**Hand-over note: stirrup handling at the bending machine**

The customer makes reinforcement cages. Two people stand at the bending machine all day, lifting off finished stirrups and stacking them behind themselves. They want a six-axis robot arm with a gripper, on its own pedestal, to do it. Other bending shops have the same job, so we plan on 400 a year.

- **Work:** open and closed stirrups of 10 and 12 mm ribbed bar, 840 to 880 mm clear inside length, up to 2.3 kg. The outside of the bar must stay free for the machine's clamp and the stacking fence.
- **Reach and load:** 2.4 m from the first axis to the wrist centre, 20 kg at the flange, gripper included.
- **Place:** the machine bends 1.0 m above the floor. The stack may stand anywhere round the robot. Some sites need the swing limited mechanically.
- **Pace:** one stirrup every 10 s, with a half turn out and back, two shifts a day. Stirrups must turn a quarter turn either way in their own plane.
- **Accuracy:** within ±1 mm at the gripper.
- **Floor:** foot within 750 x 900 mm. Robot, pedestal and gripper together under 850 kg, for the hall crane.
- **Surroundings:** rust, scale and splashes, IP54. Gears must be regreased without dismantling.
- **Supply:** 400 V three-phase and air at 6 bar. The arm must hold still if the power fails, and the gripper must keep its stirrup if the air fails.
- **Other tools:** flange to ISO 9409-1-50-4-M6.
- **Cost:** works cost under 28,000 euros without the control cabinet, which stands apart and isn't part of this job.

---

**What the stirrup asks of each axis**

I estimate the gripper at 17 kg, so a 2.3 kg stirrup brings the flange to 19.3 kg. The worst static case is the whole arm stretched level. The masses are estimates.

- J2: (130 x 0.58 + 50 x 1.15 + 25 x 1.65 + 5 x 2.30 + 17 x 2.65 + 2.3 x 2.72) x 9.81 = 2,320 N m.
- J3: (25 x 0.5 + 5 x 1.15 + 17 x 1.5 + 2.3 x 1.57) x 9.81 = 465 N m.
- J5, with the whole gripper taken at its body's centre, 395 mm out: (17 x 0.395 + 2.3 x 0.47) x 9.81 = 76 N m. J4 carries about the same when the wrist is bent square.
- J6 carries only the offset of gripper and stirrup from its axis. Even 150 mm gives 19.3 x 0.15 x 9.81 = 28 N m.

**1. Shoulder just above the bending plane**

The pedestal is 505 mm high and puts the shoulder axis at 1,070 mm, so the arm picks almost level, where it reaches furthest. Shoulder offset, lower arm and forearm add up to 150 + 1,150 + 1,100 = 2,400 mm. The foot is 640 x 770 mm with anchors on 584 x 712 mm. With the arm straight ahead, J2's peak of 7,000 N m alone pulls 7,000 / 0.584 / 2 = 6.0 kN on each of two anchors.

**2. No balancer on J2**

A spring balancer would relieve J2, but it adds a pivoted unit beside the arm. A 139:1 cycloidal reducer with a 4.5 kW motor is rated at 2,600 N m, above the 2,320 needed. The balancer loses on cost.

**3. Wrist motors behind the elbow**

Motors at the wrist would need no long shafts. But each 750 W motor is 80 mm square, 152 mm long and weighs 3.45 kg. Two of them won't go into a wrist ball 136 mm across, and they would add 6.9 x 1.1 x 9.81 = 74 N m to J3. So all three stand behind the elbow, where they help to balance the forearm. J5 is driven by a 28 x 6 mm tube through the forearm, and J6 by a 10 mm shaft inside that tube.

**4. Drives against loads**

| Axis | Motor | Ratio | Rated / peak, N m | Speed, deg/s |
|---|---|---|---|---|
| J1 | 4.5 kW | 122 | 1,960 / 4,900 | 175 |
| J2 | 4.5 kW | 139 | 2,600 / 7,000 | 175 |
| J3 | 2.7 kW | 121 | 1,200 / 3,000 | 180 |
| J4 | 750 W | 75 | 150 / 300 | 350 |
| J5 | 750 W | 80 | 99 / 213 | 360 |
| J6 | 750 W | 50 | 33 / 73 | 600 |

J1 to J3 use cycloidal reducers whose own bearings carry the arm. J4 has a planetary gearhead and a spur gear pair. J5 and J6 use strain wave units, which fit the wrist. J6 takes the version with the large output bearing because of the gripper's overhang. Every motor has a brake; J2's holds 35 x 139 = 4,865 N m.

**5. Cables through the first axis**

The stack may be anywhere, so J1 turns a full circle. Cables looped round the outside would wind up, so nine cables and hoses rise through a tube of 62 mm bore in a hollow reducer. J2 and J3 are crossed outside, on the arm's far side, in two clamped conduits of 1,000 and 1,400 mm.

Where a site limits the swing, two dogs go into a choice of nine threads under the turntable and meet a 40 mm pin in the base. The pin is soft steel and bends: 60 kN through 40 mm absorbs 2.4 kJ.

**6. Iron up to the elbow, aluminium beyond**

The lower arm is a hollow ductile iron casting with 8 mm walls. Near its narrowest it is roughly a 140 x 102 mm box. Even the full J2 peak there gives 7,000,000 / 138,000 = 51 MPa, so stiffness decides. Aluminium in the same section would bend more than twice as far. Beyond the elbow weight counts more, so elbow housing, forearm and wrist are aluminium A356.

**7. Holding the stirrup from inside**

Outside jaws would take the space of clamp and fence. So two jaws spread inside the stirrup and seat its short legs in 90 degree vees.

- Closed, the tips measure 818 mm over all and enter an 840 mm stirrup.
- Each jaw moves pi x 18 = 56.5 mm. Fully spread they would seat a 911 mm length, so an open stirrup of 880 mm is still sprung by 31 mm.
- Each vee is two 3 mm blades, which drop between the bar's ribs.
- The vees are 11 mm deep and 22 mm wide. A 10 mm bar reaches 5 x 1.414 + 5 = 12 mm up from the bottom, so the edges stay 1 mm short of its outside. Vees 15 mm deep would have mouths 8 mm wider, but their edges would stand 3 mm past the bar.
- The vees stand on the side away from the wrist, so the stirrup lies square to axis 6, and J6 turns it in its own plane.

A servo gripper could vary its force, which this job doesn't need. A rotary air actuator of 11 N m drives both racks from one pinion: 11 / 0.018 / 2, or about 305 N a jaw. It is the cheaper choice, and check valves hold its pressure.

**8. Sand castings at 400 a year**

Dies for so many large, different castings would not pay back at this volume within the cost aim. Sand castings need draft, 3 mm of stock on most machined faces and holes that support the cores. In return they give closed hollow sections.

**Making**

- Sand cast and milled: pedestal, base, turret, lower arm, elbow, forearm, wrist, covers, gripper body, block and jaws.
- Turned, hobbed and case-hardened: the arm's spur gears in 16MnCr5. Elbow and wrist use the same idler gear.
- Turned: spindle, most shafts, flange, adapter, neck and guard disc.
- Laser-cut: turntable from 20 mm plate, ground on both sides; brackets, small plates and gaskets.
- Bought: motors, reducers, gearhead, mitre gears, bearings, seals, rails, actuator, valve, sensors and connectors.

**Assembly and service**

1. Anchor the pedestal; add base, J1 reducer, turntable and turret.
2. Press the output dowels into the J2 and J3 reducers on the bench, so that the force doesn't pass through their bearings.
3. Mount the J2 reducer and its motor, then the lower arm, then the elbow with its reducer.
4. Slide in spindle and forearm; close the elbow with the motor plate, which carries the three wrist motors.
5. Build the wrist on the bench and push it into the forearm. Six M8 screws hold it from outside. When it comes off, it takes the J6 shaft along, and its short J5 shaft slides out of the drive tube.
6. Lay in the harness, fill with grease, set the axes to zero, and mount the gripper.

Four screws open the rear cover over the wrist motors. The gear rooms have grease ports that are reached from outside. Those of J6's reducer lie under the tool adapter. With J6 at zero, a long, slim M6 nozzle reaches one of them through plugged holes in guard disc and adapter, and a second nozzle opposite lets the old grease out.

**Check against the brief**

- Reach 2.4 m: met, 2,400 mm.
- 20 kg at the flange: within rated torque by estimate, with J2 at 2,340 of 2,600 N m. Arm and gripper are to be weighed. The gripper leaves only about 3 kg for the 2.3 kg stirrup, so if it weighs over 17.7 kg, its jaws and block must be lightened.
- Stirrups 840 to 880 mm, outside free: the fit is met, nothing touches the bar's outside, and the edges of the vees stay 1 mm short of it. But jaws and rod stick out past it, 16 mm or more behind the bar, so the room for clamp and fence is to be tested. The vees' mouths are only 22 mm wide, so their catch on a warped stirrup is to be tested. The hold on a springy open stirrup of 10 mm bar is to be tested; I estimate 76 N of pressure.
- Bending plane at 1.0 m: met; at that height the wrist centre still reaches 2,399 mm.
- Stack anywhere: met, 360 degrees.
- Mechanical swing limit: provided; the bending pin is to be tested.
- 10 s cycle: to be tested. Two half turns take 2.1 s at full speed, plus ramps.
- Two shifts a day: not shown. The life of reducers, gears, bearings and the gearhead's grease has to be worked out for this cycle.
- Quarter turn of the stirrup: met, 180 degrees each way with the tool's lead.
- ±1 mm: to be tested. J4's last gear pair has 0.08 mm of backlash at 75 mm radius, which is 0.7 mm at a vee 650 mm off its axis. The J1 reducer's play of up to 1 arcminute gives another 0.8 mm at full reach. With 0.2 mm from J4's gearhead that makes 1.7 mm, or ±0.85 mm, before the other axes' play and the arm's bending. So a miss is likely: J4's last pair needs a split gear or settable centres, and the full sum must be done before release.
- Foot: met, 640 x 770 mm.
- Under 850 kg: met by estimate, 762 kg.
- IP54: to be tested.
- Regreasing without dismantling: met at the gear rooms. At J6's reducer, gripper and adapter would have to come off first, so the rims of adapter and guard disc have two plugged holes each, in line, through which J6's ports are reached. J4's bought gearhead has no port and is greased for life.
- 400 V and 6 bar: met; the motor feeds are 400 V three-phase, and the actuator gives its 11 N m at 6 bar.
- Holding without power: met on brake torque. J2 holds 4,865 N m against 2,320, J3 12 x 121 = 1,452 against 465, J4 to J6 at least 3 x 50 = 150 against 76. Holding the stirrup without air: to be tested.
- ISO flange: met, four M6 on a 50 mm circle and a 31.5 mm recess.
- 28,000 euros: not costed; quotes are needed first. Sand castings, three like motors, the air gripper and the missing balancer serve it.

Trade-offs I accept:

- J2 to J6 have no mechanical stops; the controller keeps their ranges. A control fault could drive the arm into someone anywhere within its reach, so it must work behind a guard fence whose gate cuts the power. Keeping the arm inside that fence is missed so far: J2 and J3 need settable, safety-rated position limits, separate from the motion control, that cut the power and set the brakes. Their overrun has to be worked out, and they may call for dearer encoders.
- With this tool J5 is held to 100 degrees each way, because of the guard disc.
- The J3 conduit has no spare length at the end of travel. This stays open: it needs a longer conduit or a shorter J3 range.
- The J5 tube turns at up to 4,860 rpm, and I estimate that it whirls at 6,100, so it is balanced and still to be tested.

To the buyer: the model that follows doesn't yet have the separate limits on J2 and J3. I won't release the robot without them.

design.py (build123d, millimetres) builds the pieces and their assembly, and ends with product, the parts list, where each made piece names the folder of its shop programs. Its other words: bodies: what moves as one, the first standing still; joins: how the copies of a body hold; joints: a tree, each at 0 in the pose drawn; couples: gears, screws, belts and cables; cables: drawn only; order: each copy with the way it comes from, and how far; show: about six seconds of the product at work; stands: false if it is held, hung or bolted down; mounted: what a wall, door or bench holds; yearly: how many are made in a year; spec: the ratings, loads, sizes and flows of such a product; drives: what moves each axis; tools: tool points with their payload; tolerances: datums, sizes and fits that matter, by piece. Part 1 of 7:

FILE: design.py
"""Six-axis arm, 20 kg at 2.4 m, on a pedestal, with a two-jaw gripper for bent reinforcing bars."""
import math
from functools import cache

from build123d import *


# ---------------------------------------------------------------- axes and pose
PEDESTAL_H = 505
ANCHOR_SINK = 7  # the anchors go 170 into the floor, and are drawn only this far
SHOULDER_X, SHOULDER_Z = 150, 565
ARM_L = 1150
ELBOW_OFFSET, FOREARM_L = 40, 1100
FLANGE_X = 180
J1, J2, J3, J4, J5, J6 = 25, -16.5, 30, 8, 52, -12

STOCK = 3  # on the machined faces of castings
FIT, LARGE_FIT = 0.04, 0.09  # play of a spigot, taken off the shaft; of those of the main reducers
PRESS, DOWEL_GRIP = 0.05, 0.03  # interference of a pressed spigot; of a dowel or a drawn cup
GRIP, ELBOW_GRIP, WRIST_GRIP = 0.01, 0.025, 0.015  # interference of a bearing ring on steel; in the aluminium housings, which grow more
BOND = 0.02  # play of a bearing ring that is set in retaining compound
DOWEL_PLAY, DOWEL_FLOAT = 0.06, 3  # across and along the slot of a dowel that only clocks a spigot
END_PLAY = 0.1  # of a shaft that is held endwise
FLAT = 0.5  # depth of the flat under a set screw
LEAD, EDGE = 0.5, 0.3  # lead-in chamfer; corner of a bearing ring
RAMP, RAMP_ANGLE = 2.5, 30  # lead-in for an O-ring on a spigot
PITCH = {3: 0.5, 4: 0.7, 5: 0.8, 6: 1, 8: 1.25, 10: 1.5, 12: 1.75, 16: 2, 20: 2.5, 36: 1.5}
CLEAR = {3: 3.4, 4: 4.5, 5: 5.5, 6: 6.6, 8: 9, 10: 11, 12: 13.5, 16: 17.5, 20: 22}
CAP_HEAD = {3: 5.5, 4: 7, 5: 8.5, 6: 10, 8: 13, 10: 16, 12: 18, 16: 24, 20: 30}
HEX_KEY = {3: 2.5, 4: 3, 5: 4, 6: 5, 8: 6, 10: 8, 12: 10, 16: 14, 20: 17}
BUTTON = {4: (7.6, 2.2, 2.5), 5: (9.5, 2.75, 3), 6: (10.5, 3.3, 4), 8: (14, 4.4, 5)}  # head, height, key
KEY = {15: (5, 2.3), 19: (6, 2.8), 20: (6, 2.8), 24: (8, 3.3), 32: (10, 3.3), 50: (8, 3.3)}  # DIN 6885: width, depth in the hub; the hollow spindle takes two small keys
LOW_KEY, LOW_KEY_SEAT, LOW_KEY_WAY = (5, 3, 10), 1.9, 1.2  # DIN 6885-3, for the wrist: its depth in the shaft, and in the hub
PIN_D = 3  # spring pins, ISO 8752
RUBBER_T, SQUEEZED = 2, 1.6  # flat gaskets
GROOVE_W, GROOVE_H, CORD = 4, 2.3, 3  # groove of an O-ring
LEAD_HOLE_D, AIR_HOLE_D = 18, 14  # for grommets

BOTTOM, TOP = (Align.CENTER, Align.CENTER, Align.MIN), (Align.CENTER, Align.CENTER, Align.MAX)
TURNS = {"+X": (0, 90, 0), "-X": (0, -90, 0), "+Y": (-90, 0, 0), "-Y": (90, 0, 0), "+Z": (0, 0, 0), "-Z": (180, 0, 0)}


def facing(way, x=0, y=0, z=0):
    """A place at x, y, z whose own z points that way."""
    return Location((x, y, z), TURNS[way])


def polar(r, angle):
    return r * math.cos(math.radians(angle)), r * math.sin(math.radians(angle))


def circle(place, d, n, start=0):
    """n places on a bolt circle."""
    return [place * Pos(*polar(d / 2, start + 360 * k / n)) for k in range(n)]


def grid(place, a, b):
    """Four places at the corners of a rectangle."""
    return [place * Pos(i * a / 2, j * b / 2) for i, j in ((1, 1), (-1, 1), (-1, -1), (1, -1))]


def lifted(places, h):
    return [place * Pos(0, 0, h) for place in places]


def flipped(places):
    return [place * Rot(180, 0, 0) for place in places]


GROUND = Pos(0, 0, ANCHOR_SINK)
BASE = GROUND * Pos(0, 0, PEDESTAL_H)
TURRET = BASE * Rot(0, 0, J1)
ARM = TURRET * Pos(SHOULDER_X, 0, SHOULDER_Z) * Rot(0, J2, 0)
ELBOW = ARM * Pos(0, 0, ARM_L) * Rot(0, J3, 0)
FOREARM = ELBOW * Pos(0, 0, ELBOW_OFFSET) * Rot(J4, 0, 0)
WRIST = FOREARM * Pos(FOREARM_L, 0, 0)
TILT = WRIST * Rot(0, 0, J5)
FLANGE = TILT * Rot(J6, 0, 0)

# ---------------------------------------------------------------- servomotors
# square flange and its thickness, bolt circle and screw, pilot, shaft and its length, rotor and its length, lengths of stator, brake and encoder, bearing of the sockets
LARGE = dict(side=174, flange=18, pcd=200, m=12, pilot=114.3, shaft=32, out=58, rotor=90, active=110, stator=170, brake=55, encoder=45, outlet=-90)
MEDIUM = dict(side=130, flange=12, pcd=145, m=8, pilot=110, shaft=24, out=50, rotor=72, active=78, stator=110, brake=34, encoder=28, outlet=90)
SMALL = dict(side=80, flange=8, pcd=90, m=5, pilot=70, shaft=19, out=35, rotor=40, active=55, stator=92, brake=34, encoder=26, outlet=90)
PILOT_H, ENCODER_SOCKET = 3, (10, 5)

# ---------------------------------------------------------------- pedestal
FOOT, FOOT_PAD, PAD_H = (640, 770), (150, 140), 42
RAIL_Z = (12, 36)
PEDESTAL_WAIST, PEDESTAL_WALL, PEDESTAL_TAPER = (486, 640), 12, 1.1
POSTS = [(RAIL_Z[1] - 6, 229, 306, 80, 30), (470, 217, 292, 62, 24)]  # z, x, y, side, radius
POST_BLEND = [(RAIL_Z[1] - 4, -10), (PAD_H + 1, -8), (PAD_H + 6, -2), (PAD_H + 18, 3)]  # z, inset
PEDESTAL_TOP, TOP_RIM, TOP_T, TOP_HOLE = (510, 660), 40, 30, 200
ANCHOR_SEAT = 23
ANCHORS = grid(Pos(0, 0, ANCHOR_SEAT), 584, 712)

# ---------------------------------------------------------------- base and axis 1
BASE_OUTLINE = [(242, -190), (242, 190), (70, 272), (-70, 272), (-242, 190), (-242, -190), (-70, -272), (70, -272)]
BASE_UNDER, BASE_DECK, BASE_ROOF, BASE_WALL = 8, 98, 80, 14
BASE_FOOT, BASE_FOOT_H, BASE_SPAN = (170, 130), 30, (486, 600)
BASE_BOLTS = grid(Pos(0, 0, BASE_FOOT_H - 1), 410, 510)
BASE_DOWELS = [Pos(s * 160, s * 278) for s in (1, -1)]
# M16 threads for the eyebolts that lift the arm
EYES, EYE_SEAT_D = grid(Pos(0, 0, BASE_DECK - 2), 380, 364), 36
FLOOR_OUTLINE = [(x, s * y) for s in (1, -1) for x, y in [(239, 188), (69, 269), (-69, 269), (-264, 176), (-317, 176)][::s]]
FLOOR_Z, FLOOR_T, FLOOR_RIM = 10, 3, 11
FLOOR_SCREWS = [Pos(x, s * y) for s in (1, -1) for x, y in [(233.5, 60), (233.5, 175), (150, 224.4), (55, 263.5), (-55, 263.5), (-150, 224.4), (-250, 176), (-311.5, 165), (-311.5, 55)]]
FLOOR_DRAIN, FLOOR_DRAIN_D = Pos(-60, 0), 14  # over the hole in the pedestal
BOSS_D, BOSS_Z = 424, 113
MARK_LUGS = [(-5, 130), (65, 50), (215, 36)]  # bearing, length
BOSS_RIBS, FRONT_RIBS = (-56, -44), (84, 146)  # bearings; y
BOX_X, BOX_W, BOX_Z = -320, 360, 102
WINDOW, WINDOW_Z = (280, 48), 54
CONNECTOR_PLATE, PLATE_T = (330, 76), 4
REAR = facing("-X", BOX_X, 0, WINDOW_Z) * Rot(0, 0, 90)
REAR_HOLES = [Pos(x, y) for x in (-154, 0, 154) for y in (-31, 31)]
REAR_SCREWS = [REAR * place for place in REAR_HOLES]
PLATE_AT = REAR * Pos(0, 0, SQUEEZED)
# rectangular connectors of sizes 24B and 10B, so that neither plug fits the other's socket: place, cut-out and screw holes
POWER_PLUG = dict(y=65, opening=(108, 35), holes=(130, 32))
SIGNAL_PLUG = dict(y=-62, opening=(60, 35), holes=(83, 32))
PLUG_FLANGE, PLUG_L, PLUG_INSERT = 4, 84, 14
EARTH = Pos(-130, 0)
BOX_ROOF, EARTH_BOSS_D, EARTH_BOSS_H = BASE_ROOF + 4, 20, 3
BASE_EARTH = facing("-Z", -250, 8, BOX_ROOF - EARTH_BOSS_H)  # a bare face on the casting itself
CLIP_T, CLIP_REACH = 3, 17  # P-clips: band with its lining; from the cable to the screw
# Two clips under the roof of the box grip the power and the signal cables, so that the twist of J1 doesn't reach the contacts
BASE_CLIP_X, POWER_CLIP_R, SIGNAL_CLIP_R = -245, 16.5, 11.5
POWER_CLIP, SIGNAL_CLIP = (Plane((BASE_CLIP_X, y, BOX_ROOF - CLIP_T - r), x_dir=(0, -s, 0), z_dir=(s, 0, 0)).location for y, r, s in ((62, POWER_CLIP_R, 1), (-48, SIGNAL_CLIP_R, -1)))
HOOD, HOOD_H, HOOD_WALL = (68, 170), 100, 4
HOOD_AT = Pos(-285, -82, BOX_Z)
HOOD_SCREWS, HOOD_EAR = [Pos(0, 96), Pos(45, -60)], 8
BOARD, BOARD_T, BOARD_LIFT, BOARD_HOLES = (52, 80), 1.6, 20, (44, 72)
BOARD_AT = HOOD_AT * Pos(0, 28)
PACK_AT, PACK_SCREWS = HOOD_AT * Pos(0, -44), [Pos(s * 22, 0) for s in (1, -1)]
AIR_BRACKET_AT, AIR_REACH, AIR_BRACKET_T = Pos(-112, -216, BOX_Z), 124, 6
AIR_SCREWS = [Pos(s * 14, 0) for s in (1, -1)]
AIR_PORT = facing("-Y", -275, -BOX_W / 2, 50)
RING_D, RING_TOP, RING_WALL, RING_FLANGE, RING_BORE = 380, 200, 10, 10, 300
RING_SCREWS = circle(Pos(0, 0, BOSS_Z + RING_FLANGE), 328, 6, 15)
# J1 reducer, RV-200C size
CARRIER_D, CARRIER_Z, CARRIER_SEAT = 244, (109, 213), 199
CARRIER_SCREWS = circle(Pos(0, 0, CARRIER_SEAT), 190, 12, 15)
J1_CASE_D, J1_SPIGOT, J1_FLANGE_Z = 346, 280, (172, 203)
SLEEVE_D, SLEEVE_PILOT, SLEEVE_Z = 114, 84, (150, 228)
CABLE_TUBE, CABLE_TUBE_Z = (70, 62), (BASE_ROOF + 4, 292)
CARRIER_ORING, CASE_ORING, TURRET_ORING = 215, 335, 375
# Grease goes in at the turret's deck, down through the reducer, and out under it by a tube to the far side of the base
DRAIN_R, CARRIER_WAY_D, DRAIN_DROP = 74, 14, 15
J1_DRAIN = facing("-Z", 0, DRAIN_R, BASE_ROOF)
J1_OUTLET = facing("+Y", 0, BASE_OUTLINE[2][1] - 1, BASE_ROOF - DRAIN_DROP)
TABLE_D, TABLE_T = 490, 19.5  # 20 mm plate, ground on both sides
TABLE_Z = J1_FLANGE_Z[1] + TABLE_T
TABLE_SCREWS = circle(Pos(0, 0, TABLE_Z), 316, 12, 15)
J1_INDEX = facing("-Z", *polar(228, -8), J1_FLANGE_Z[1])  # the head of a screw, which points at the zero lug
# Where a site narrows J1, it sets the two dogs and stands the pin on its short end; for the full 360 degrees the pin stands on its long end, under the dogs.
# The pin is of mild steel and bends: 60 kN through 40 mm take the 2.4 kJ of the stretched arm at full speed, with rotor and work
STOP_R, STOP_BEARING, STOP_PIN_D, STOP_PIN_ENDS, STOP_COLLAR, STOP_BOSS_W = 224, 115, 40, (85, 56), (50, 6), 68
STOP_AT = Rot(0, 0, STOP_BEARING) * Pos(STOP_R, 0, BASE_DECK - 1)
STOP_SCREW_L = 30
STOP_SCREW = STOP_AT * facing("+X", (STOP_PIN_D - LARGE_FIT) / 2 + STOP_SCREW_L, 0, -30)
DOG_D, DOG_H, DOG_SEAT, DOG_BORE = 44, 38, 17, 20.5
DOG_THREADS = circle(Pos(0, 0, J1_FLANGE_Z[1]), 2 * STOP_R, 9, 20)
DOGS = flipped(DOG_THREADS[1:4:2])
J1_MODULE, J1_TEETH, J1_FACE, J1_RATIO = 2.5, (24, 84), 22, 34.86
J1_BEARING = 120  # of the motor, from the front
CENTRE_GEAR_SCREWS = circle(Pos(0, 0, J1_FACE), 100, 6)
J1_PINION_L, HUB_WALL = 48, 8

# ---------------------------------------------------------------- turret and axis 2
TURRET_FLANGE_D, TURRET_FLANGE_Z, DECK_Z = 486, 239, 284
TURRET_STOCK = 6  # on flange and deck at the parting; their draft takes most of it
GEAR_ROOM_D, GEAR_ROOM_Z = 356, 264
RIM_D, RIM_SINK = 450, 8
RIM_SCREWS = [Pos(*polar(RIM_D / 2, bearing), TURRET_FLANGE_Z - RIM_SINK) for bearing in (160, 200, 240, 280, 320, 10, 40, 80)]  # none lies under the barrel or the J1 motor
TURRET_DOWELS = circle(Pos(0, 0, TABLE_Z), RIM_D, 2, 30)
J1_MOTOR = Rot(0, 0, J1_BEARING) * facing("-Z", J1_MODULE * sum(J1_TEETH) / 2, 0, DECK_Z)
J1_SEAL, J1_SEAL_SEAT, J1_PAD_D = (70, 90, 10), 12, 232
J1_PORTS = [J1_MOTOR * Rot(180, 0, 0) * Pos(-97, y) for y in (50, -50)]
TURRET_EARTH = J1_MOTOR * Rot(180, 0, 0) * Pos(-40, 100) * Rot(0, 0, 180)
WALL_Y, WALL_T = -97, 16
WALL_OUTLINE = [(-162, 262), (186, 262), (192, 300), (232, 352), (268, 368), (262, 470), (150, 650), (-30, 660), (-168, 590), (-172, 338), (-162, 330)]
BARREL_D, J2_FACE, J2_BACK = 324, -100, 10
J2_AXIS = facing("-Y", SHOULDER_X, 0, SHOULDER_Z)
J2_MOTOR = J2_AXIS * Pos(0, 0, -J2_BACK)
J2_PORTS = [J2_MOTOR * Rot(180, 0, 0) * Pos(0, y) for y in (105, -105)]
# main reducers: spigot, its O-ring and its depth, flange and its thickness, case screws, output, its reach and its screws
SHOULDER_REDUCER = dict(spigot=250, oring=245, depth=54, flange=295, thick=28, case=(274, 12, 12), output=230, reach=50, out=(180, 12, 16), ratio=139)
ELBOW_REDUCER = dict(spigot=186, oring=181, depth=20, flange=221, thick=22, case=(204, 16, 8), output=160, reach=60, out=(125, 12, 12), ratio=121)
LARGE_ORING, MEDIUM_ORING, SPIGOT_ORING_Z = 130, 118, -10
CLIP_BOLT, CLIP_BOSS_T, CLIP_SPACER_L = facing("-Y", -57, WALL_Y - 4, 365), WALL_T + 4, 38
WALL_PADS = [[(-70, 352), (-40, 352), (-40, 440), (-70, 440)], [(-160, 338), (-126, 338), (-132, 362), (-160, 374)], [(-158, 268), (-10, 268), (-10, 322), (-158, 322)]]
WALL_BLEND, WALL_BLEND_ROWS = (300, 76, 0, 266), [(-2, 0), (2, 12), (7, 20), (15, 26)]  # into the foot: size and middle; rise from the wall, and inset
ZERO_MARK = J2_AXIS * Rot(0, 0, 8) * Pos(BARREL_D / 2, 0, 50)  # a cast rib on the barrel
# A tube on the turret stands over the cable tube; a split gland shuts it and grips the cables, and a clip steadies it
GLAND_TUBE, GLAND_TUBE_Z, GLAND_TUBE_PLAY, J1_GLAND = (80, 3), (GEAR_ROOM_Z + J1_SEAL_SEAT + 1, 377), 0.1, (24, 8)
CLIP_AT, CLIP_R = Pos(0, 0, CLIP_BOLT.position.Z), GLAND_TUBE[0] / 2
POWER_D, SIGNAL_D, AIR_D, EARTH_D = 20, 16, 8, 4
BUNDLE = {"power": (POWER_D, 0, 17), "signal": (SIGNAL_D, 0, -19), "air": (AIR_D, -17, -17), "turret earth": (EARTH_D, -17, 19), "arm earth": (EARTH_D, -12, 24),
          "J1 power": (12, -21, 6), "J2 power": (12, 21, -2), "J1 encoder": (7, -23, -6), "J2 encoder": (7, 10, -3)}  # diameter, and place about axis 1
# The harness crosses J2 and J3 in two lengths of corrugated conduit, each clamped at both ends; the first starts on a bracket beside the J2 motor
HARNESS_D, HARNESS_BRACKET_T, HARNESS_BRACKET_Z = 42, 6, (580, 636)
HARNESS_BRACKET_LINE = [(61, J2_BACK + HARNESS_BRACKET_T / 2), (20, J2_BACK + HARNESS_BRACKET_T / 2), (20, 90)]
HARNESS_BRACKET_SCREWS = [facing("+Y", 50, J2_BACK, z) for z in (593, 623)]
SHOULDER_CLIP = Plane((HARNESS_BRACKET_LINE[1][0] - HARNESS_BRACKET_T / 2 - CLIP_T - HARNESS_D / 2, 76, 640), x_dir=(0, 0, 1), z_dir=(0, -1, 0)).location

# ---------------------------------------------------------------- lower arm
ARM_NEAR, ARM_PARTING, ARM_FAR, ARM_WALL = -214, -168, -112, 8
ARM_ROWS = [(90, 10, 122, 100), (215, 8, 97, 77), (400, 0, 85, 66), (600, -10, 81, 61), (800, -20, 78, 58), (975, -24, 77, 58), (1100, -16, 92, 72)]  # z, middle, half width, half width of the face
# hubs: radius at the far rim, the parting and the cover; far rim; radius of the rooms for reducer and screws; floor
SHOULDER_HUB = dict(z=0, face=-246, r=(168, 173, 168), rim=-106, rooms=(154, 134), floor=(-150, -172), cover=166, pcd=298, n=12, start=15)
ELBOW_HUB = dict(z=ARM_L, face=-232, r=(123, 126, 117), rim=ARM_FAR, rooms=(115, 91), floor=(-168, -190), cover=115, pcd=206, n=8, start=0)
ARM_PADS = [[(-38, 130), (38, 130), (26, 215), (20, 348), (-22, 348), (-28, 215)], [(-52, 865), (-14, 865), (-2, 1000), (22, 1075), (-70, 1075), (-54, 1000)]]
ELBOW_LUG = [(x, ARM_L + z) for x, z in ((-22, 105), (66, 98), (42, 146), (6, 150))]
PAD_RISE = 10
BLEND_R, SHOULDER_FLANKS, ELBOW_FLANKS = 60, (-101, 119), (-103, 57)  # the flanks run into the hubs; their x there, at the parting
PAD_HOLE = facing("-Y", -2, ARM_NEAR - PAD_RISE, 296)
HUB_HOLE_D, HUB_CAP, HUB_CAP_SINK, HUB_ORING, HUB_SLOT_H = 82, (90, 8), 6, 95, 13
CORE_HOLES, CORE_HOLE_D = [(0, 400), (-10, 600), (-20, 790)], 50
ARM_CLIPS = [Pos(12, ARM_FAR + CLIP_T + HARNESS_D / 2, z) for z in (470, 540)]  # one ends each conduit
ARM_EARTH = facing("+Y", -45, ARM_FAR + EARTH_BOSS_H, 505) * Rot(0, 0, 180)
SHOULDER_PORT, SHOULDER_WAY_D = Pos(0, -159.2, 0) * Rot(0, 240, 0) * Pos(0, 0, SHOULDER_HUB["r"][1]), 11.5  # the grease of J2 leaves here, beyond the reducer
COVER_H, COVER_SEAT = 16, 10

# ---------------------------------------------------------------- elbow and axis 3
ELBOW_SECTION = [(60, -68), (92, -55), (104, 0), (104, 178), (55, 257), (-55, 257), (-104, 178), (-104, 0), (-92, -55), (-60, -68)]
ELBOW_LID = [(-56, 262), (56, 262), (106, 183), (106, 166), (-106, 166), (-106, 183)]
ELBOW_FRONT, ELBOW_REAR, TUB_REAR, COVER_REAR = 28, -142, -208, -329
ROOF_RISE = 0.16  # behind the housing
ELBOW_WALL, TUB_FLOOR, SHELL_WALL, DRAFT = 7, 12, 5, 1
J3_FACE, J3_BACK, DRUM_D, DRUM_T = -108, 108, 232, 27
J3_MOTOR = facing("-Y", 0, J3_BACK)
J3_SHAFT_END, J3_HEX, J3_HEX_L = -110, 14, 23
J3_ROOM = ELBOW_REDUCER["depth"] + 2  # the floor of the drum and a seal on the shaft close the reducer's own grease room
J3_SEAL, J3_SEAL_BOSS = (18, 30, 7), (46, 10)
NOSE_END, NOSE_R = 116, 86
J4_AXIS = facing("+X", 0, 0, ELBOW_OFFSET)
FRONT_BEARING, FRONT_BEARING_X = (80, 125, 22), 62  # 7016
REAR_BEARING, REAR_BEARING_X = (50, 80, 16), -32  # 7010
J4_SEAL = (90, 130, 10)
WEB_X, WEB_TOP, WEB_BOSS_D = (-30, -12), 92, 96
ELBOW_PORTS = [facing("+Y", -100, 102, z) for z in (140, 5)]  # fill and drain of the gears of J4 and J5
J4_BEARING, J5_BEARING = 30, -22.5  # of the two upper motors about axis 4, from upright
MOTOR_X = ELBOW_REAR - TUB_FLOOR
TUB_SCREWS = [(72, -42), (86, 62), (38, 234), (-38, 234), (-86, 62), (-72, -42)]
TUB_DOWELS = [(-25, -52), (72, 200)]
SPACERS = [(40, -38), (22, 212), (-22, 212), (-40, -38)]
ELBOW_EARTH = facing("-X", MOTOR_X, 0, 188) * Rot(0, 0, -90)
SPACER_L = MOTOR_X - COVER_REAR - SHELL_WALL
SOCKET_AT, SOCKET_D, SOCKET_L, SOCKET_PAD = (-55, 190), 52, 58, 32
GUIDE_TUBE, GUIDE_HOLE_D, TUBE_SEAL_BORE = (28, 1.5), 34, 26.6  # the tube squeezes its seal by a fifth
COVER_GAP, GASKET_T = 2.7, 4  # the cover stands on its spacers, and squeezes the foam by a third
GREASE_OUTLET = Rot(0, 135, 0) * Pos(0, J3_FACE + ELBOW_REDUCER["depth"] - 1, DRUM_D / 2)
LID_HOLE = Pos(-120, -78, 227) * Rot(58, 0, 0)  # for a cable saddle
GREASE_INLET = Pos(0, -177.5, ARM_L) * Rot(0, 242, 0) * Pos(0, 0, ELBOW_HUB["r"][1])
GLAND_AT, GLAND_D, GLAND_L, GLAND_BODY, GLAND_GRIP = facing("+Y", -183, 101.6, ELBOW_OFFSET), 40, 70, 52, 0.6  # where the harness enters
GLAND_WALL, GLAND_NUT, GLAND_SPOT_D, GLAND_OUTLET = 3.8, (46, 5), 54, facing("+X", z=28)
LOOP_D = 18  # the sleeve of the air hose, from a clip under the elbow to the conduit
LOOP_CLIP = Rot(0, DRAFT, 0) * Plane((-70, 35, ELBOW_SECTION[0][1] - CLIP_T - LOOP_D / 2), x_dir=(0, 1, 0), z_dir=(-1, 0, 0)).location
J4_MODULE, J4_TEETH, J4_FACE, GEARHEAD_RATIO = 2, (25, 75), 20, 25
J4_GEAR_X, GEARHEAD_L = -56, 70
GEARHEAD_FLANGE, GEARHEAD_CIRCLE = (84, 15), 80  # its own eight screws hold the gearhead while a motor is changed
TRAIN_MODULE, TRAIN_TEETH, TRAIN_FACE = 1.5, 30, 9  # three like gears carry J5 in the elbow, and three J6 in the wrist
TRAIN_STEP = TRAIN_MODULE * TRAIN_TEETH
SPINDLE_END, SPINDLE_FLANGE, SPINDLE_FLANGE_X, SPINDLE_PILOT = -70, 152, (106, 118), 100
FOREARM_CIRCLE = 134


def beside_axis_4(centres, bearing):
    """A place on the floor of the motor plate."""
    up, across = polar(centres, bearing)
    return facing("+X", MOTOR_X, -across, ELBOW_OFFSET + up)


J4_MOTOR, J5_MOTOR, J6_MOTOR = beside_axis_4(J4_MODULE * sum(J4_TEETH) / 2, J4_BEARING), beside_axis_4(2 * TRAIN_STEP, J5_BEARING), beside_axis_4(0, 0)
GEARHEAD_SEAT = J4_MOTOR * Pos(0, 0, TUB_FLOOR)
IDLER_POST = beside_axis_4(TRAIN_STEP, J5_BEARING) * Pos(0, 0, TUB_FLOOR)

# ---------------------------------------------------------------- forearm and wrist
FOREARM_ROWS = [(118, 86), (134, 79), (160, 73.5), (220, 70.5), (320, 68), (915, 55), (935, 55)]  # x, radius
FOREARM_WALL = 6
WRIST_SEAM = FOREARM_ROWS[-1][0] - FOREARM_L
FOREARM_VENT = Rot(-20, 0, 0) * facing("-Z", 184, 0, -71.5)
# The wrist comes off from outside: six screws in the flanks of its neck go into an inner flange of the forearm, which also holds the front stub shaft in.
# They lean outward, so that a straight driver passes the ball; both drive shafts pull out of their sockets
WRIST_SPIGOT, WRIST_SPIGOT_L, SEAM_GAP, FOREARM_LIP, FOREARM_FLANGE = 90, 18, 0.2, 32, 18
WRIST_REAR = facing("-X", WRIST_SEAM - WRIST_SPIGOT_L)
WRIST_SCREW_X, WRIST_SCREW_Y, WRIST_SCREW_STEP, WRIST_SCREW_LEAN, WRIST_SEAT_D = -150, 38, 18, 15, 15
WRIST_SCREWS = [Pos(WRIST_SCREW_X, s * WRIST_SCREW_Y, k * WRIST_SCREW_STEP) * Rot(0, 0, s * WRIST_SCREW_LEAN) * facing("+X") for s in (1, -1) for k in (-1, 0, 1)]
WRIST_GRIP_L = (WRIST_SCREW_X - WRIST_REAR.position.X) / math.cos(math.radians(WRIST_SCREW_LEAN))
WRIST_DOWEL = WRIST_REAR * Pos(32, 0)
BALL_R, BALL_Z = 68, (-97, 82)
BALL_ROWS = [(42, BALL_Z[0]), (55, -93), (62, -83), (66, -62), (67.5, -34), (BALL_R, 0), (66, 34), (60, 59), (48, 74), (28, BALL_Z[1])]  # radius, z
NECK_ROWS = [(WRIST_SEAM - STOCK, 55, -55, 55), (-150, 55, -57, 52), (-135, 55, -62, 38), (-118, 54, -64, 27), (-100, 53, -62, 25), (-80, 52, -60, 25), (-60, 51, -58, 25), (-40, 50, -56, 25)]  # x, half width, bottom, top
NECK_HALF, SCOOP_X = 24, (-110, -146)  # room for the 280 degrees of axis 5
NOSE_Z, NOSE_ROOM, NOSE_ROOF = (-60, 38), 86, 29.5
SHAFT_BEARING, SHAFT_BEARING_X = (20, 37, 9), -45  # 6904
STUB_SEAT, STUB_HEX, STUB_HEX_L, STUB_PILOT, STUB_BORE = 32, 17.05, 25, (16.5, 5), 11
HEX_BAND = 0.015  # plus or minus, of each milled flat of the stub shafts and the J3 drive shaft
STUB_MIDDLE = SHAFT_BEARING_X - WRIST_REAR.position.X - 2 * SHAFT_BEARING[2] - END_PLAY
STUB_L = STUB_SEAT + STUB_MIDDLE + SHAFT_BEARING[2] + STUB_HEX_L
REAR_STUB_X, FRONT_STUB_X = SPINDLE_END + SHAFT_BEARING[2] - STUB_SEAT, SHAFT_BEARING_X - SHAFT_BEARING[2] + STUB_SEAT
J5_TUBE = (28, 6)
J5_TUBE_X = (round(REAR_STUB_X + STUB_L - STUB_HEX_L + 1), round(FOREARM_L + FRONT_STUB_X - STUB_L + STUB_HEX_L - 1))
STUB_FLAT, STUB_KEY_Z, STUB_KEY_TURN = (10, 21), 16, -90
J6_SHAFT_D, J6_SHAFT_X = 10, (-117, FOREARM_L - 9)
GUIDE_BEARING, GUIDE_DEPTH = (J6_SHAFT_D + 0.04, 17, 16), 195  # NK10/16; each stands on the shoulder of a seat that is reamed from its end of the tube
GUIDE_X = (J5_TUBE_X[0] + GUIDE_DEPTH - GUIDE_BEARING[2], J5_TUBE_X[1] - GUIDE_DEPTH)
J6_SHAFT_L = J6_SHAFT_X[1] - J6_SHAFT_X[0]
# The front stub holds the J6 shaft endwise, between its mitre gear and a circlip; its square end slides in the coupling as the forearm warms.
THRUST_WASHER, J6_SQUARE, J6_SQUARE_L = (10.1, 16, 1), 8, 26
SQUARE_PLAY, SQUARE_BAND = 0.08, 0.02  # play of the sliding square; plus or minus, of each of its flats
CIRCLIP, GENERATOR_CIRCLIP, CIRCLIP_GROOVE = (9.6, 15, 1), (13.4, 19, 1), 1.1  # DIN 471
CIRCLIP_X = FOREARM_L + FRONT_STUB_X - STUB_L - END_PLAY - THRUST_WASHER[2]  # its front face
COUPLING_X, COUPLING_SCREW = (MOTOR_X + 4, REAR_STUB_X - 1), 16
STUB_MITRE = dict(module=1.5, teeth=36, face=8, bore=20, hub=28, back=-SHAFT_BEARING_X - 1, screw=38)
INPUT_MITRE = dict(module=1.5, teeth=36, face=8, bore=14, hub=26, back=35, pin=31)
SMALL_MITRE = dict(module=1.25, teeth=20, face=5, bore=10, hub=20, back=21, pin=17.5)
# strain wave units CSD-32-80-2UH and CobaltLine-20-50-CPM: case, seat of its screws and their circle, output, its reach and its screws, wave generator and its hub;
# that of J6 has the large output bearing, for the overhang of the gripper
J5_REDUCER = dict(flange=112, rows=[(112 - FIT, 0, 39)], seat=34, case=(101, 16, 5), output=84, reach=43, out=(57, 8, 8), generator=80, hub=(2, 16), ratio=80)
J6_REDUCER = dict(pilot=72, rows=[(72 - FIT, -3, 0), (98, 0, 34)], seat=31, case=(89, 12, 3), output=60, reach=38, out=(46, 4, 5), generator=50, hub=(-7.5, 12), ratio=50)
BARREL_R, BARREL_END = 50, 128
J5_SEAT, J6_SEAT = facing("-Z", z=-44), facing("+X", BARREL_END)
# Each wave generator is keyed on an input shaft that runs in a 6804 beside its mitre gear and a 6800 in the output;
# a collar and a circlip take its thrust, 135 N either way
INPUT_BEARING, SMALL_BEARING, IDLER_BEARING, SUPPORT_BEARING = (20, 32, 7), (10, 19, 5), (10, 26, 8), (30, 42, 7)  # 6804, 6800, 6000, 6806
GENERATOR_BORE, BEARING_PLATE_D, BEARING_PLATE_T, MITRE_ROOM = 14, 90, 9.5, 29
CHEEK_Z, GEAR_FLOOR, LOWER_CHEEK_Z, CHEEK_T = (40, 66), 49, -61, 15
# The arm of the lower cheek widens and deepens at its root, and so leads the torque of J5 into the floor of the cup
CHEEK_ROOT_X, CHEEK_ROOT = 20, [(-92, 50, 44, 22), (-73, 84, 56, 24), (LOWER_CHEEK_Z + 2, 84.5, 56.5, 24.5)]  # z, reach, half widths in the cup and on the arm
# A V-ring shuts the upper pivot of J5: it stands in a groove round the support bearing, and its lip runs on a milled pad under the tilting body
V_RING, V_RING_BODY = (50, 60, 7), 5.5  # V-50A: seat, outside, fitted width; width of its body
V_RING_GRIP, V_RING_LIP = 1.5, 0.2  # it is made 45 across and 9 wide, and is drawn only this far into its seat and the pad
V_GROOVE_D, V_PAD_D = 66, 72
V_GROOVE_FLOOR = Pos(0, 0, NOSE_Z[1] - V_RING_BODY)
V_PAD = facing("-Z", z=V_GROOVE_FLOOR.position.Z + V_RING[2])
TRAIN_Z = (54, 54 + TRAIN_FACE)
COLUMN_X, COLUMN_R, BILL_R = 2 * TRAIN_STEP, 19, 31
COLUMN_FOOT_X, COLUMN_FOOT_W, COLUMN_FOOT_TOP = (70, 117), 50, -36  # takes the torque of J5 on four screws and two dowels
COLUMN_FOOT = facing("-Z", sum(COLUMN_FOOT_X) / 2, 0, LOWER_CHEEK_Z)
COLUMN_SCREWS, COLUMN_DOWELS = grid(COLUMN_FOOT, 26, 26), [COLUMN_FOOT * Pos(0, s * 18) for s in (1, -1)]
CARTRIDGE_D, CARTRIDGE_Z = 30, (SMALL_MITRE["back"] + 1, 52)
RAM_HOLES, RAM_HOLE_D = circle(Pos(0, 0, TRAIN_Z[1]), 27, 3), 5.5  # a ram with three pins reaches through the gear and presses on the cartridge's flange, not on the balls
CAP_SCREWS = [Pos(x, s * y, CHEEK_Z[1]) for x, y in ((-22, 30), (1.5 * TRAIN_STEP, 24)) for s in (1, -1)]
SWIVEL = facing("-X", -58, 0, 54)
# fill and drain of the three gear rooms of the wrist
WRIST_PORTS = [Rot(0, 0, bearing) * facing("+X", BALL_R) for bearing in (70, 115)]
CAP_PORTS = [Pos(TRAIN_STEP / 2, 0, BALL_Z[1]), Pos(1.5 * TRAIN_STEP, 0, CHEEK_Z[1] + 8)]
BARREL_PORTS = [facing(way, 108, s * BARREL_R) for way, s in (("+Y", 1), ("-Y", -1))]
# ISO 9409-1-50-4-M6
ISO_RIM, ISO_RECESS, ISO_CIRCLE, ISO_PIN = 63, 31.5, 50, 6
FLANGE_ORING, FLANGE_RELIEF = 24, (16, 1.5)  # the flange is blind, and shuts the grease room of J6

# ---------------------------------------------------------------- tool
DISC_D, DISC_BORE, DISC_X, DISC_WEB = 244, 164, (82, 126), 12
DISC_SCREWS = circle(facing("-Z", z=DISC_X[0] + 4), 178, 6, 10)
ADAPTER_D, ADAPTER_END, ADAPTER_NOSE, ADAPTER_WEB, ADAPTER_BORE = 192, FLANGE_X + 12, 152, 9, 28
# Plugged holes in the rims of adapter and disc, in line with the grease ports of J6 while it stands at zero
PORT_HOLE_D, PORT_SPOT = 14, 1
ADAPTER_WAYS, DISC_WAYS = ([facing(way, 0, s * r, BARREL_PORTS[0].position.X) for way, s in (("+Y", 1), ("-Y", -1))] for r in (ADAPTER_D / 2, DISC_D / 2 - PORT_SPOT))
TOOL_COUPLING = Pos(-56, -30, ADAPTER_END)
NECK_D, NECK_BORE, NECK_L, NECK_FLANGE, NECK_FLANGE_T, NECK_CIRCLE, NECK_PILOT = 78, 70, 148, 106, 10, 92, 76
NECK_DOWEL_TURN, ADAPTER_SLOT_H = 22.5, 9
NECK_DOWEL, ACCESS_D = Pos(*polar(NECK_CIRCLE / 2, NECK_DOWEL_TURN)), 9  # one dowel in each flange; the far flange lets the driver through
NECK_BAND_Z, NECK_BAND_W, NECK_BAND_T = 76, 9, 0.8
BODY_W, BODY_H, BODY_WALL, BODY_PAD = 110, 296, 6, 10
TOOL = FLANGE * Pos(ADAPTER_END + NECK_L + BODY_W / 2, 0, 0) * Rot(0, 0, -90)
BODY_FRONT, BODY_BACK, BODY_HEEL = 54, -54, (-50, -27)
DECK_T = 12  # the plate that carries rails and actuator
DECK_X = BODY_FRONT - DECK_T
DECK_SCREWS = [facing(way, DECK_X + DECK_T / 2, s * BODY_W / 2, z) for way, s in (("+Y", 1), ("-Y", -1)) for z in (-110, 75)]
BLOCK_SKIRT, BLOCK_W = 82, 84
BLOCK_FRONT = 254
BLOCK_SCREWS = grid(facing("-X", DECK_X), 264, 64)
ACTUATOR_SCREWS = grid(facing("-X", DECK_X), 48, 48)
ROD_D, ROD_WALL, ROD_L, ROD_COLLAR, ROD_TIP = 50, 2, 412, 10, 14
ROD_AT, ROD_BOSS = facing("+X", BLOCK_FRONT), 26
RAIL_SPAN, RAIL_HOLES, CARRIAGE_Z, CARRIAGE_H = (14, 148), (51, 111), 52.5, 30  # size 20 profile rail
TONGUE_X, TONGUE_W = (DECK_X - CARRIAGE_H - 20, DECK_X - CARRIAGE_H), 76
JAW_ROOT, JAW_WALL = BODY_H / 2 + 2, 4
UPPER_JAW = [(-50, JAW_ROOT), (16, JAW_ROOT), (-2, 225), (16, 486), (-12, 544), (-90, 440), (-68, 320)]
LOWER_JAW = [(-14, -JAW_ROOT), (96, -365), (40, -464), (78, -482), (162, -349), (70, -JAW_ROOT)]
JAW_CORE_HOLES = {1: [(-27, 205), (-28, 340), (-14, 470)], -1: [(52, -200), (88, -275), (84, -430)]}
PAD_L, PAD_AT, PAD_W, PAD_T = {1: 38, -1: 130}, {1: 0.33, -1: 0.55}, 98, 2  # rubber keeps the work from knocking on the jaws
PAD_RUN_OUT = 32  # of the machined face, past each end of a pad
BUFFER, BUFFER_SHARE, BUFFER_Y = (16, 20), 0.72, -38  # a rubber buffer on the back of the lower jaw
# The tips stand on the far side of the jaws, so that a stirrup lies square to axis 6 and clear of the whole tool. The jaws spread inside
# a stirrup 840 to 880 long, spring it by 31 mm or more, and seat its two short legs in the vees; each vee is two blades, which drop between the bar's ribs
TIP_PADS, TIP_PAD_D, TIP_PAD_Y, TIP_WALL = {1: (-50, 436), -1: (104, -335)}, 34, BODY_W / 2 + 1, 11
TIP_L, TIP_W, TIP_H, TIP_HEEL, TIP_SEAT = 42, 25, 28, 12, 37
VEE_W, VEE_ANGLE, BLADE_T = 22, 90, 3  # the edges stay 1 short of the outside of a 10 mm bar
TIP_SCREWS = [facing("+X", TIP_SEAT, y, 7.5) for y in (6, -6)]
PART_SENSOR = facing("+Y", 8, BODY_W / 2, 100)  # looks along the upper jaw at the stirrup's leg
SENSOR_SCREWS, SENSOR_H = [Pos(0, y) for y in (16, -16)], 34
GRIP_MODULE, GRIP_TEETH, GRIP_TURN = 1.5, 24, 180
GRIP_R = GRIP_MODULE * GRIP_TEETH / 2
GRIP_STROKE = math.radians(GRIP_TURN) * GRIP_R
RACK_L, RACK_H, RACK_T, RACK_SCREWS = 130, 20, 16, (26, 53)
RACK_END, RACK_GAPS = 60, (-14, 4)
RACK_SCREW_Y = GRIP_R + 11
SHELF_Z, SHELF, SHEET_T, GUARD_T = 150, (150, 62), 4, 5
SHELF_SCREWS = [facing("-Y", x, -BODY_W / 2, 100) for x in (-36, 4)]


# ================================================================ features
def bore(places, d, depth, above=0):
    """Plain holes, down from each place."""
    with Locations(*lifted(places, above)):
        Cylinder(d / 2, depth + above, align=TOP, mode=Mode.SUBTRACT)


def tapped(places, m, depth, through=False):
    """Threads at their major diameter; a blind one has three more pitches of tap drill below it."""
    bore(places, m, depth)
    if not through:
        bore(places, round(m - PITCH[m] + 0.01, 1), depth + 3 * PITCH[m])


def seat(places, d, depth, above=0):
    """Bores that take a spigot, a pin or a bearing, with a lead-in."""
    bore(places, d, depth, above)
    with Locations(*places):
        Cone(d / 2, d / 2 + LEAD, LEAD, align=TOP, mode=Mode.SUBTRACT)


def groove(place, d):
    """The face groove of an O-ring of that bore."""
    spun(place, [(d / 2 + CORD / 2 + s * GROOVE_W / 2, z) for s, z in ((-1, 0), (1, 0), (1, -GROOVE_H), (-1, -GROOVE_H))], Mode.SUBTRACT)


def port(places, depth, m=10):
    """Grease ways that long, tapped at their mouths."""
    tapped(places, m, m + 2, through=True)
    bore(places, round(m - PITCH[m] + 0.01, 1), depth)


def ramped(place, d, depth):
    """The seat of a spigot that carries an O-ring."""
    bore([place], d, depth)
    with Locations(place):
        Cone(d / 2, d / 2 + lean(RAMP, RAMP_ANGLE), RAMP, align=TOP, mode=Mode.SUBTRACT)


def pin_hole(z, d):
    """The hole of a spring pin, along x through a shaft or hub of that diameter."""
    bore([facing("+X", d / 2, 0, z)], PIN_D, d + 1, 1)


def flat(d, a, b):
    """The flat for a set screw on the +x side of a shaft."""
    with Locations((d / 2 - FLAT, 0, a)):
        Box(2 * FLAT, d, b - a, align=(Align.MIN, Align.CENTER, Align.MIN), mode=Mode.SUBTRACT)


def faced(place):
    """Takes off the stock that stands above a place."""
    split(bisect_by=Plane(place), keep=Keep.BOTTOM)


def ridged(place, pull=(0, 1, 0)):
    """Draft on the stock of a face that stands across the parting: it falls away to both sides."""
    plane = Plane(place)
    for s in (1, -1):
        split(bisect_by=Plane(plane.origin, z_dir=plane.z_dir + Vector(pull) * s * lean(1, 1.1)), keep=Keep.BOTTOM)


def outline(points, r=0, plane=Plane.XY):
    """A polygon with rounded corners."""
    if sum(a[0] * b[1] - a[1] * b[0] for a, b in zip(points, [*points[1:], points[0]])) < 0:
        points = points[::-1]
    with BuildSketch(plane) as sketch:
        Polygon(*points, align=None)
        if r:
            fillet(sketch.vertices(), r)
    return sketch.sketch


def rectangle(a, b, x=0, y=0):
    return [(x - a / 2, y - b / 2), (x + a / 2, y - b / 2), (x + a / 2, y + b / 2), (x - a / 2, y + b / 2)]


def inset(points, d):
    """The polygon with each side moved in by d."""
    turn = math.copysign(1, sum(a[0] * b[1] - a[1] * b[0] for a, b in zip(points, [*points[1:], points[0]])))
    moved = []
    for a, b, c in zip([points[-1], *points], points, [*points[1:], points[0]]):
        u, v = (Vector(*b) - Vector(*a)).normalized(), (Vector(*c) - Vector(*b)).normalized()
        shift = Vector(-u.Y - v.Y, u.X + v.X) * (turn * d / (1 + u.dot(v)))
        moved.append((b[0] + shift.X, b[1] + shift.Y))
    return moved


def drafted(points, r, levels, plane=Plane.XY, mode=Mode.ADD):
    """A prism with draft: the outline at each (level, inset), joined by straight flanks."""
    loft([outline(inset(points, d), r, plane.offset(level)) for level, d in levels], ruled=True, mode=mode)


def lean(height, degrees=1.5):
    return abs(height) * math.tan(math.radians(degrees))


def spun(place, points, mode=Mode.ADD, r=0):
    """A profile of (radius, height) turned about the z axis of a place."""
    plane = Plane(place)
    upright = Plane(plane.origin, x_dir=plane.x_dir, z_dir=-plane.y_dir)
    with BuildSketch(upright) as sketch:
        add(outline(points))
        if r:
            fillet(sketch.vertices().filter_by(lambda v: v.X > 0.01), r)
    revolve(sketch.sketch, Axis(plane.origin, plane.z_dir), mode=mode)


def steps(rows, hollow=False, lead=LEAD):
    """One side of a turned profile from rows of (diameter, from, to), with lead-ins on its outer corners."""
    sign, points = (1 if hollow else -1), []
    for k, (d, a, b) in enumerate(rows):
        proud = [j not in range(len(rows)) or sign * (rows[j][0] - d) >= 2 * lead for j in (k - 1, k + 1)]
        edge = d / 2 + sign * lead * (d > 0)
        points += [(edge, a), (d / 2, a + lead)] if proud[0] and d else [(d / 2, a)]
        points += [(d / 2, b - lead), (edge, b)] if proud[1] and d else [(d / 2, b)]
    return [p for k, p in enumerate(points) if k == 0 or p != points[k - 1]]


def turned(outside, inside=None):
    """A turned blank along z from rows of (diameter, from, to)."""
    inside = inside or [(0, outside[0][1], outside[-1][2])]
    spun(Location(), steps(outside) + steps(inside, True)[::-1])

def keyway(d, a, b, n=1):
    """A DIN 6885 keyway along +x of a bore, or two opposite."""
    width, depth = KEY[d]
    with Locations(*[Rot(0, 0, 180 * k) * Pos(0, 0, a) for k in range(n)]):
        Box(d / 2 + depth, width, b - a, align=(Align.MIN, Align.CENTER, Align.MIN), mode=Mode.SUBTRACT)


def low_keyway(d, a, b, turn=0):
    """The way for a low key, along +x of a bore or turned from there."""
    with Locations(Rot(0, 0, turn) * Pos(0, 0, a)):
        Box(d / 2 + LOW_KEY_WAY, LOW_KEY[0], b - a, align=(Align.MIN, Align.CENTER, Align.MIN), mode=Mode.SUBTRACT)


def low_key_place(d, z, turn=0):
    """The floor of a low key's seat in a shaft."""
    return Rot(0, 0, turn) * facing("+X", d / 2 - LOW_KEY_SEAT, 0, z)


def low_key_outline(place):
    with BuildSketch(Plane(place)) as sketch:
        SlotOverall(LOW_KEY[2], LOW_KEY[0])
    return sketch.sketch


def key_top(d):
    return d / 2 + KEY[d][1] - 0.3


def key(d, a, b):
    """The key that comes fitted to a bought shaft."""
    with Locations((0, 0, a)):
        Box(key_top(d), KEY[d][0], b - a, align=(Align.MIN, Align.CENTER, Align.MIN))


def hex_outline(across, z):
    return outline([polar(across / math.sqrt(3), 30 + 60 * k) for k in range(6)], plane=Plane.XY.offset(z))


def hexagon(across, a, b, mode=Mode.ADD):
    extrude(hex_outline(across, a), b - a, mode=mode)


# Of each gear: in a stage before a reducer; in the last stage of J4, where the pair's 0.08 bears 0.1 of error in its fixed centres.
BACKLASH, J4_BACKLASH = 0.1, 0.04


def gap_half_angle(module, teeth, r, backlash=BACKLASH):
    """Half the angle of an involute tooth gap at radius r (20 degrees)."""
    involute = lambda a: math.tan(a) - a
    base = module * teeth / 2 * math.cos(math.radians(20))
    return (math.pi * module / 2 + backlash) / (module * teeth) - involute(math.radians(20)) + involute(math.acos(min(base / r, 1)))


def gear_outline(module, teeth, z, backlash):
    """A spur gear's section, with a tooth on +x."""
    pitch = module * teeth / 2
    root, tip = pitch - 1.25 * module, pitch + module
    foot = max(pitch * math.cos(math.radians(20)), pitch - (0.85 if teeth < 60 else 1.05) * module)
    with BuildSketch(Plane.XY.offset(z)) as sketch:
        with BuildLine():
            for k in range(teeth):
                at = lambda r, side, n=k: polar(r, 360 * (n + 0.5) / teeth + side * math.degrees(gap_half_angle(module, teeth, r, backlash)))
                ThreePointArc(at(tip, -1), at(pitch, -1), at(foot, -1))
                ThreePointArc(at(foot, -1), polar(root, 360 * (k + 0.5) / teeth), at(foot, 1))
                ThreePointArc(at(foot, 1), at(pitch, 1), at(tip, 1))
                Line(at(tip, 1), at(tip, -1, k + 1))
        make_face()
    return sketch.sketch


def hobbed(module, teeth, a, b, backlash):
    """Cuts the teeth into a blank between two heights."""
    with BuildSketch(Plane.XY.offset(a)) as gaps:
        Circle(module * (teeth + 6) / 2)
        add(gear_outline(module, teeth, 0, backlash), mode=Mode.SUBTRACT)
    extrude(gaps.sketch, b - a, mode=Mode.SUBTRACT)


def tip_d(module, teeth):
    return module * (teeth + 2)


def bolt_circle(place, pattern):
    d, n, _ = pattern
    return circle(place, d, n, 180 / n)


def output_dowel(place, size):
    """The pin that clocks the arm on a main reducer, between two of its screws."""
    return place * Pos(size["out"][0] / 2, 0)


def dowel_slot(place, d, depth):
    """The floor of a slot that points at the spigot's axis: the spigot centres, and the dowel only clocks."""
    with BuildSketch(Plane(place).offset(-depth)) as sketch:
        SlotOverall(d + DOWEL_FLOAT, d + DOWEL_PLAY)
    return sketch.sketch


def earth_boss(place, mode=Mode.ADD):
    """The cast boss of an earth terminal, with stock for its bare face."""
    spun(place, [(0, 2), (EARTH_BOSS_D / 2 - 1, 2), (EARTH_BOSS_D / 2, -EARTH_BOSS_H - 1), (0, -EARTH_BOSS_H - 1)], mode)


def clip_tab(r):
    return facing("+Y", -r - CLIP_REACH, -r)


def clip_thread(place, r):
    """Where the screw of a P-clip enters what carries it."""
    return place * clip_tab(r) * Pos(0, 0, -CLIP_T)


def motor_screws(place, motor):
    return circle(place, motor["pcd"], 4, 45)


# ================================================================ standard parts
@cache
def cap_screw(m, length):
    with BuildPart() as part:
        r, head = m / 2, CAP_HEAD[m] / 2
        spun(Location(), [(0, -length), (r - 0.4, -length), (r, 0.4 - length), (r, 0), (head, 0), (head, 0.9 * m), (head - 0.1 * m, m), (0, m)])
        hexagon(HEX_KEY[m], 0.45 * m, m, Mode.SUBTRACT)
    return part.part


@cache
def button_screw(m, length):
    head, height, across = BUTTON[m]
    with BuildPart() as part:
        with BuildSketch(Plane.XZ):
            with BuildLine():
                Polyline((0.2 * head, height), (0, height), (0, -length), (m / 2, -length), (m / 2, 0), (head / 2, 0), (head / 2, 0.15 * height))
                RadiusArc((head / 2, 0.15 * height), (0.2 * head, height), -0.6 * head)
            make_face()
        revolve()
        hexagon(across, 0.35 * height, height, Mode.SUBTRACT)
    return part.part


@cache
def set_screw(m, length):
    with BuildPart() as part:
        Cylinder(m / 2, length, align=TOP)
        hexagon(m / 2, -0.4 * length, 0, Mode.SUBTRACT)
    return part.part


@cache
def ring(inner, outer, width):
    """A washer, bush, seal or pin, standing on z = 0."""
    with BuildPart() as part:
        Cylinder(outer / 2, width, align=BOTTOM)
        if inner:
            Cylinder(inner / 2, width, align=BOTTOM, mode=Mode.SUBTRACT)
    return part.part


def race(size, gap):
    inner, outer, width = size
    land = inner / 2 + 0.16 * (outer - inner) + gap
    rib = land + 0.02 * (outer - inner)
    return [(land, 0), (land, 0.3 * width - gap), (rib, 0.3 * width - gap), (rib, 0.7 * width + gap), (land, 0.7 * width + gap), (land, width)]


@cache
def inner_ring(size):
    with BuildPart() as part:
        spun(Location(), [*steps([(size[0], 0, size[2])], True, EDGE)[::-1], *race(size, 0)])
    return part.part


@cache
def outer_ring(size):
    with BuildPart() as part:
        spun(Location(), [*steps([(size[1], 0, size[2])], False, EDGE)[::-1], *race(size, 0.05)])
    return part.part


@cache
def o_ring(d):
    with BuildPart() as part:
        Torus(d / 2 + CORD / 2, CORD / 2)
    return part.part


@cache
def spacer(m, across, length):
    """A hexagon spacer: a stud below, a tapped hole above."""
    with BuildPart() as part:
        hexagon(across, 0, length)
        Cylinder(m / 2, 1.5 * m + 1, align=TOP)
        bore([Pos(0, 0, length)], m, 2.5 * m)
    return part.part


@cache
def grommet(hole, wall, opening):
    """A rubber grommet, or a blind one, with its head on z = 0."""
    with BuildPart() as part:
        spun(Location(), [(opening / 2, -wall), (hole / 2, -wall), (hole / 2, 0), (hole / 2 + 3, 0), (hole / 2 + 2, 2), (opening / 2, 2)])
    return part.part


@cache
def screw_plug(m, head, height):
    with BuildPart() as part:
        spun(Location(), [(0, -m), (m / 2, -m), (m / 2, 0), (head / 2, 0), (head / 2, 0.75 * height), (0.4 * head, height), (0, height)])
        hexagon(m / 2, 0.4 * height, height, Mode.SUBTRACT)
    return part.part


def motor_section(motor, z):
    """The square of a motor's frame, with its corners cut back for the screws."""
    half, reach = motor["side"] / 2, (motor["pcd"] - CAP_HEAD[motor["m"]]) / 2 - 2
    near = reach * math.sqrt(2) - half
    return outline([(i * a, j * b) for i, j in ((1, 1), (-1, 1), (-1, -1), (1, -1)) for a, b in ((half, near), (near, half))[::i * j]], 2, Plane.XY.offset(z))


def make_stator(motor):
    with BuildPart() as part:
        extrude(outline(rectangle(motor["side"], motor["side"]), motor["side"] / 9), -motor["flange"])
        extrude(motor_section(motor, 0), -motor["stator"])
        Cylinder(motor["pilot"] / 2 - FIT / 2, PILOT_H, align=BOTTOM)
        bore([Pos(0, 0, PILOT_H)], motor["shaft"] + 0.1, motor["stator"] + PILOT_H)
        bore([Pos(0, 0, (motor["active"] - motor["stator"]) / 2 + 0.1)], motor["rotor"] + 1, motor["active"] + 0.2)
        bore(motor_screws(Location(), motor), CLEAR[motor["m"]], motor["flange"])
    return part.part


def make_rotor(motor):
    with BuildPart() as part:
        front, back = (motor["active"] - motor["stator"]) / 2, -motor["stator"] - motor["brake"] - 8
        turned([(motor["shaft"], back, front - motor["active"]), (motor["rotor"], front - motor["active"], front), (motor["shaft"], front, motor["out"])])
        key(motor["shaft"], 8, motor["out"] - 3)
        if motor is LARGE:
            bore([Pos(0, 0, motor["out"])], 8, 24)
    return part.part


def make_brake(motor):
    with BuildPart() as part:
        extrude(motor_section(motor, -motor["stator"]), -motor["brake"])
        bore([Pos(0, 0, -motor["stator"])], motor["shaft"] + 0.4, motor["brake"])
        with Locations((0.33 * motor["side"], 0, -motor["stator"] - motor["brake"])):
            Cylinder(0.09 * motor["side"], motor["encoder"] / 2, align=TOP)  # power and brake socket
    return part.part
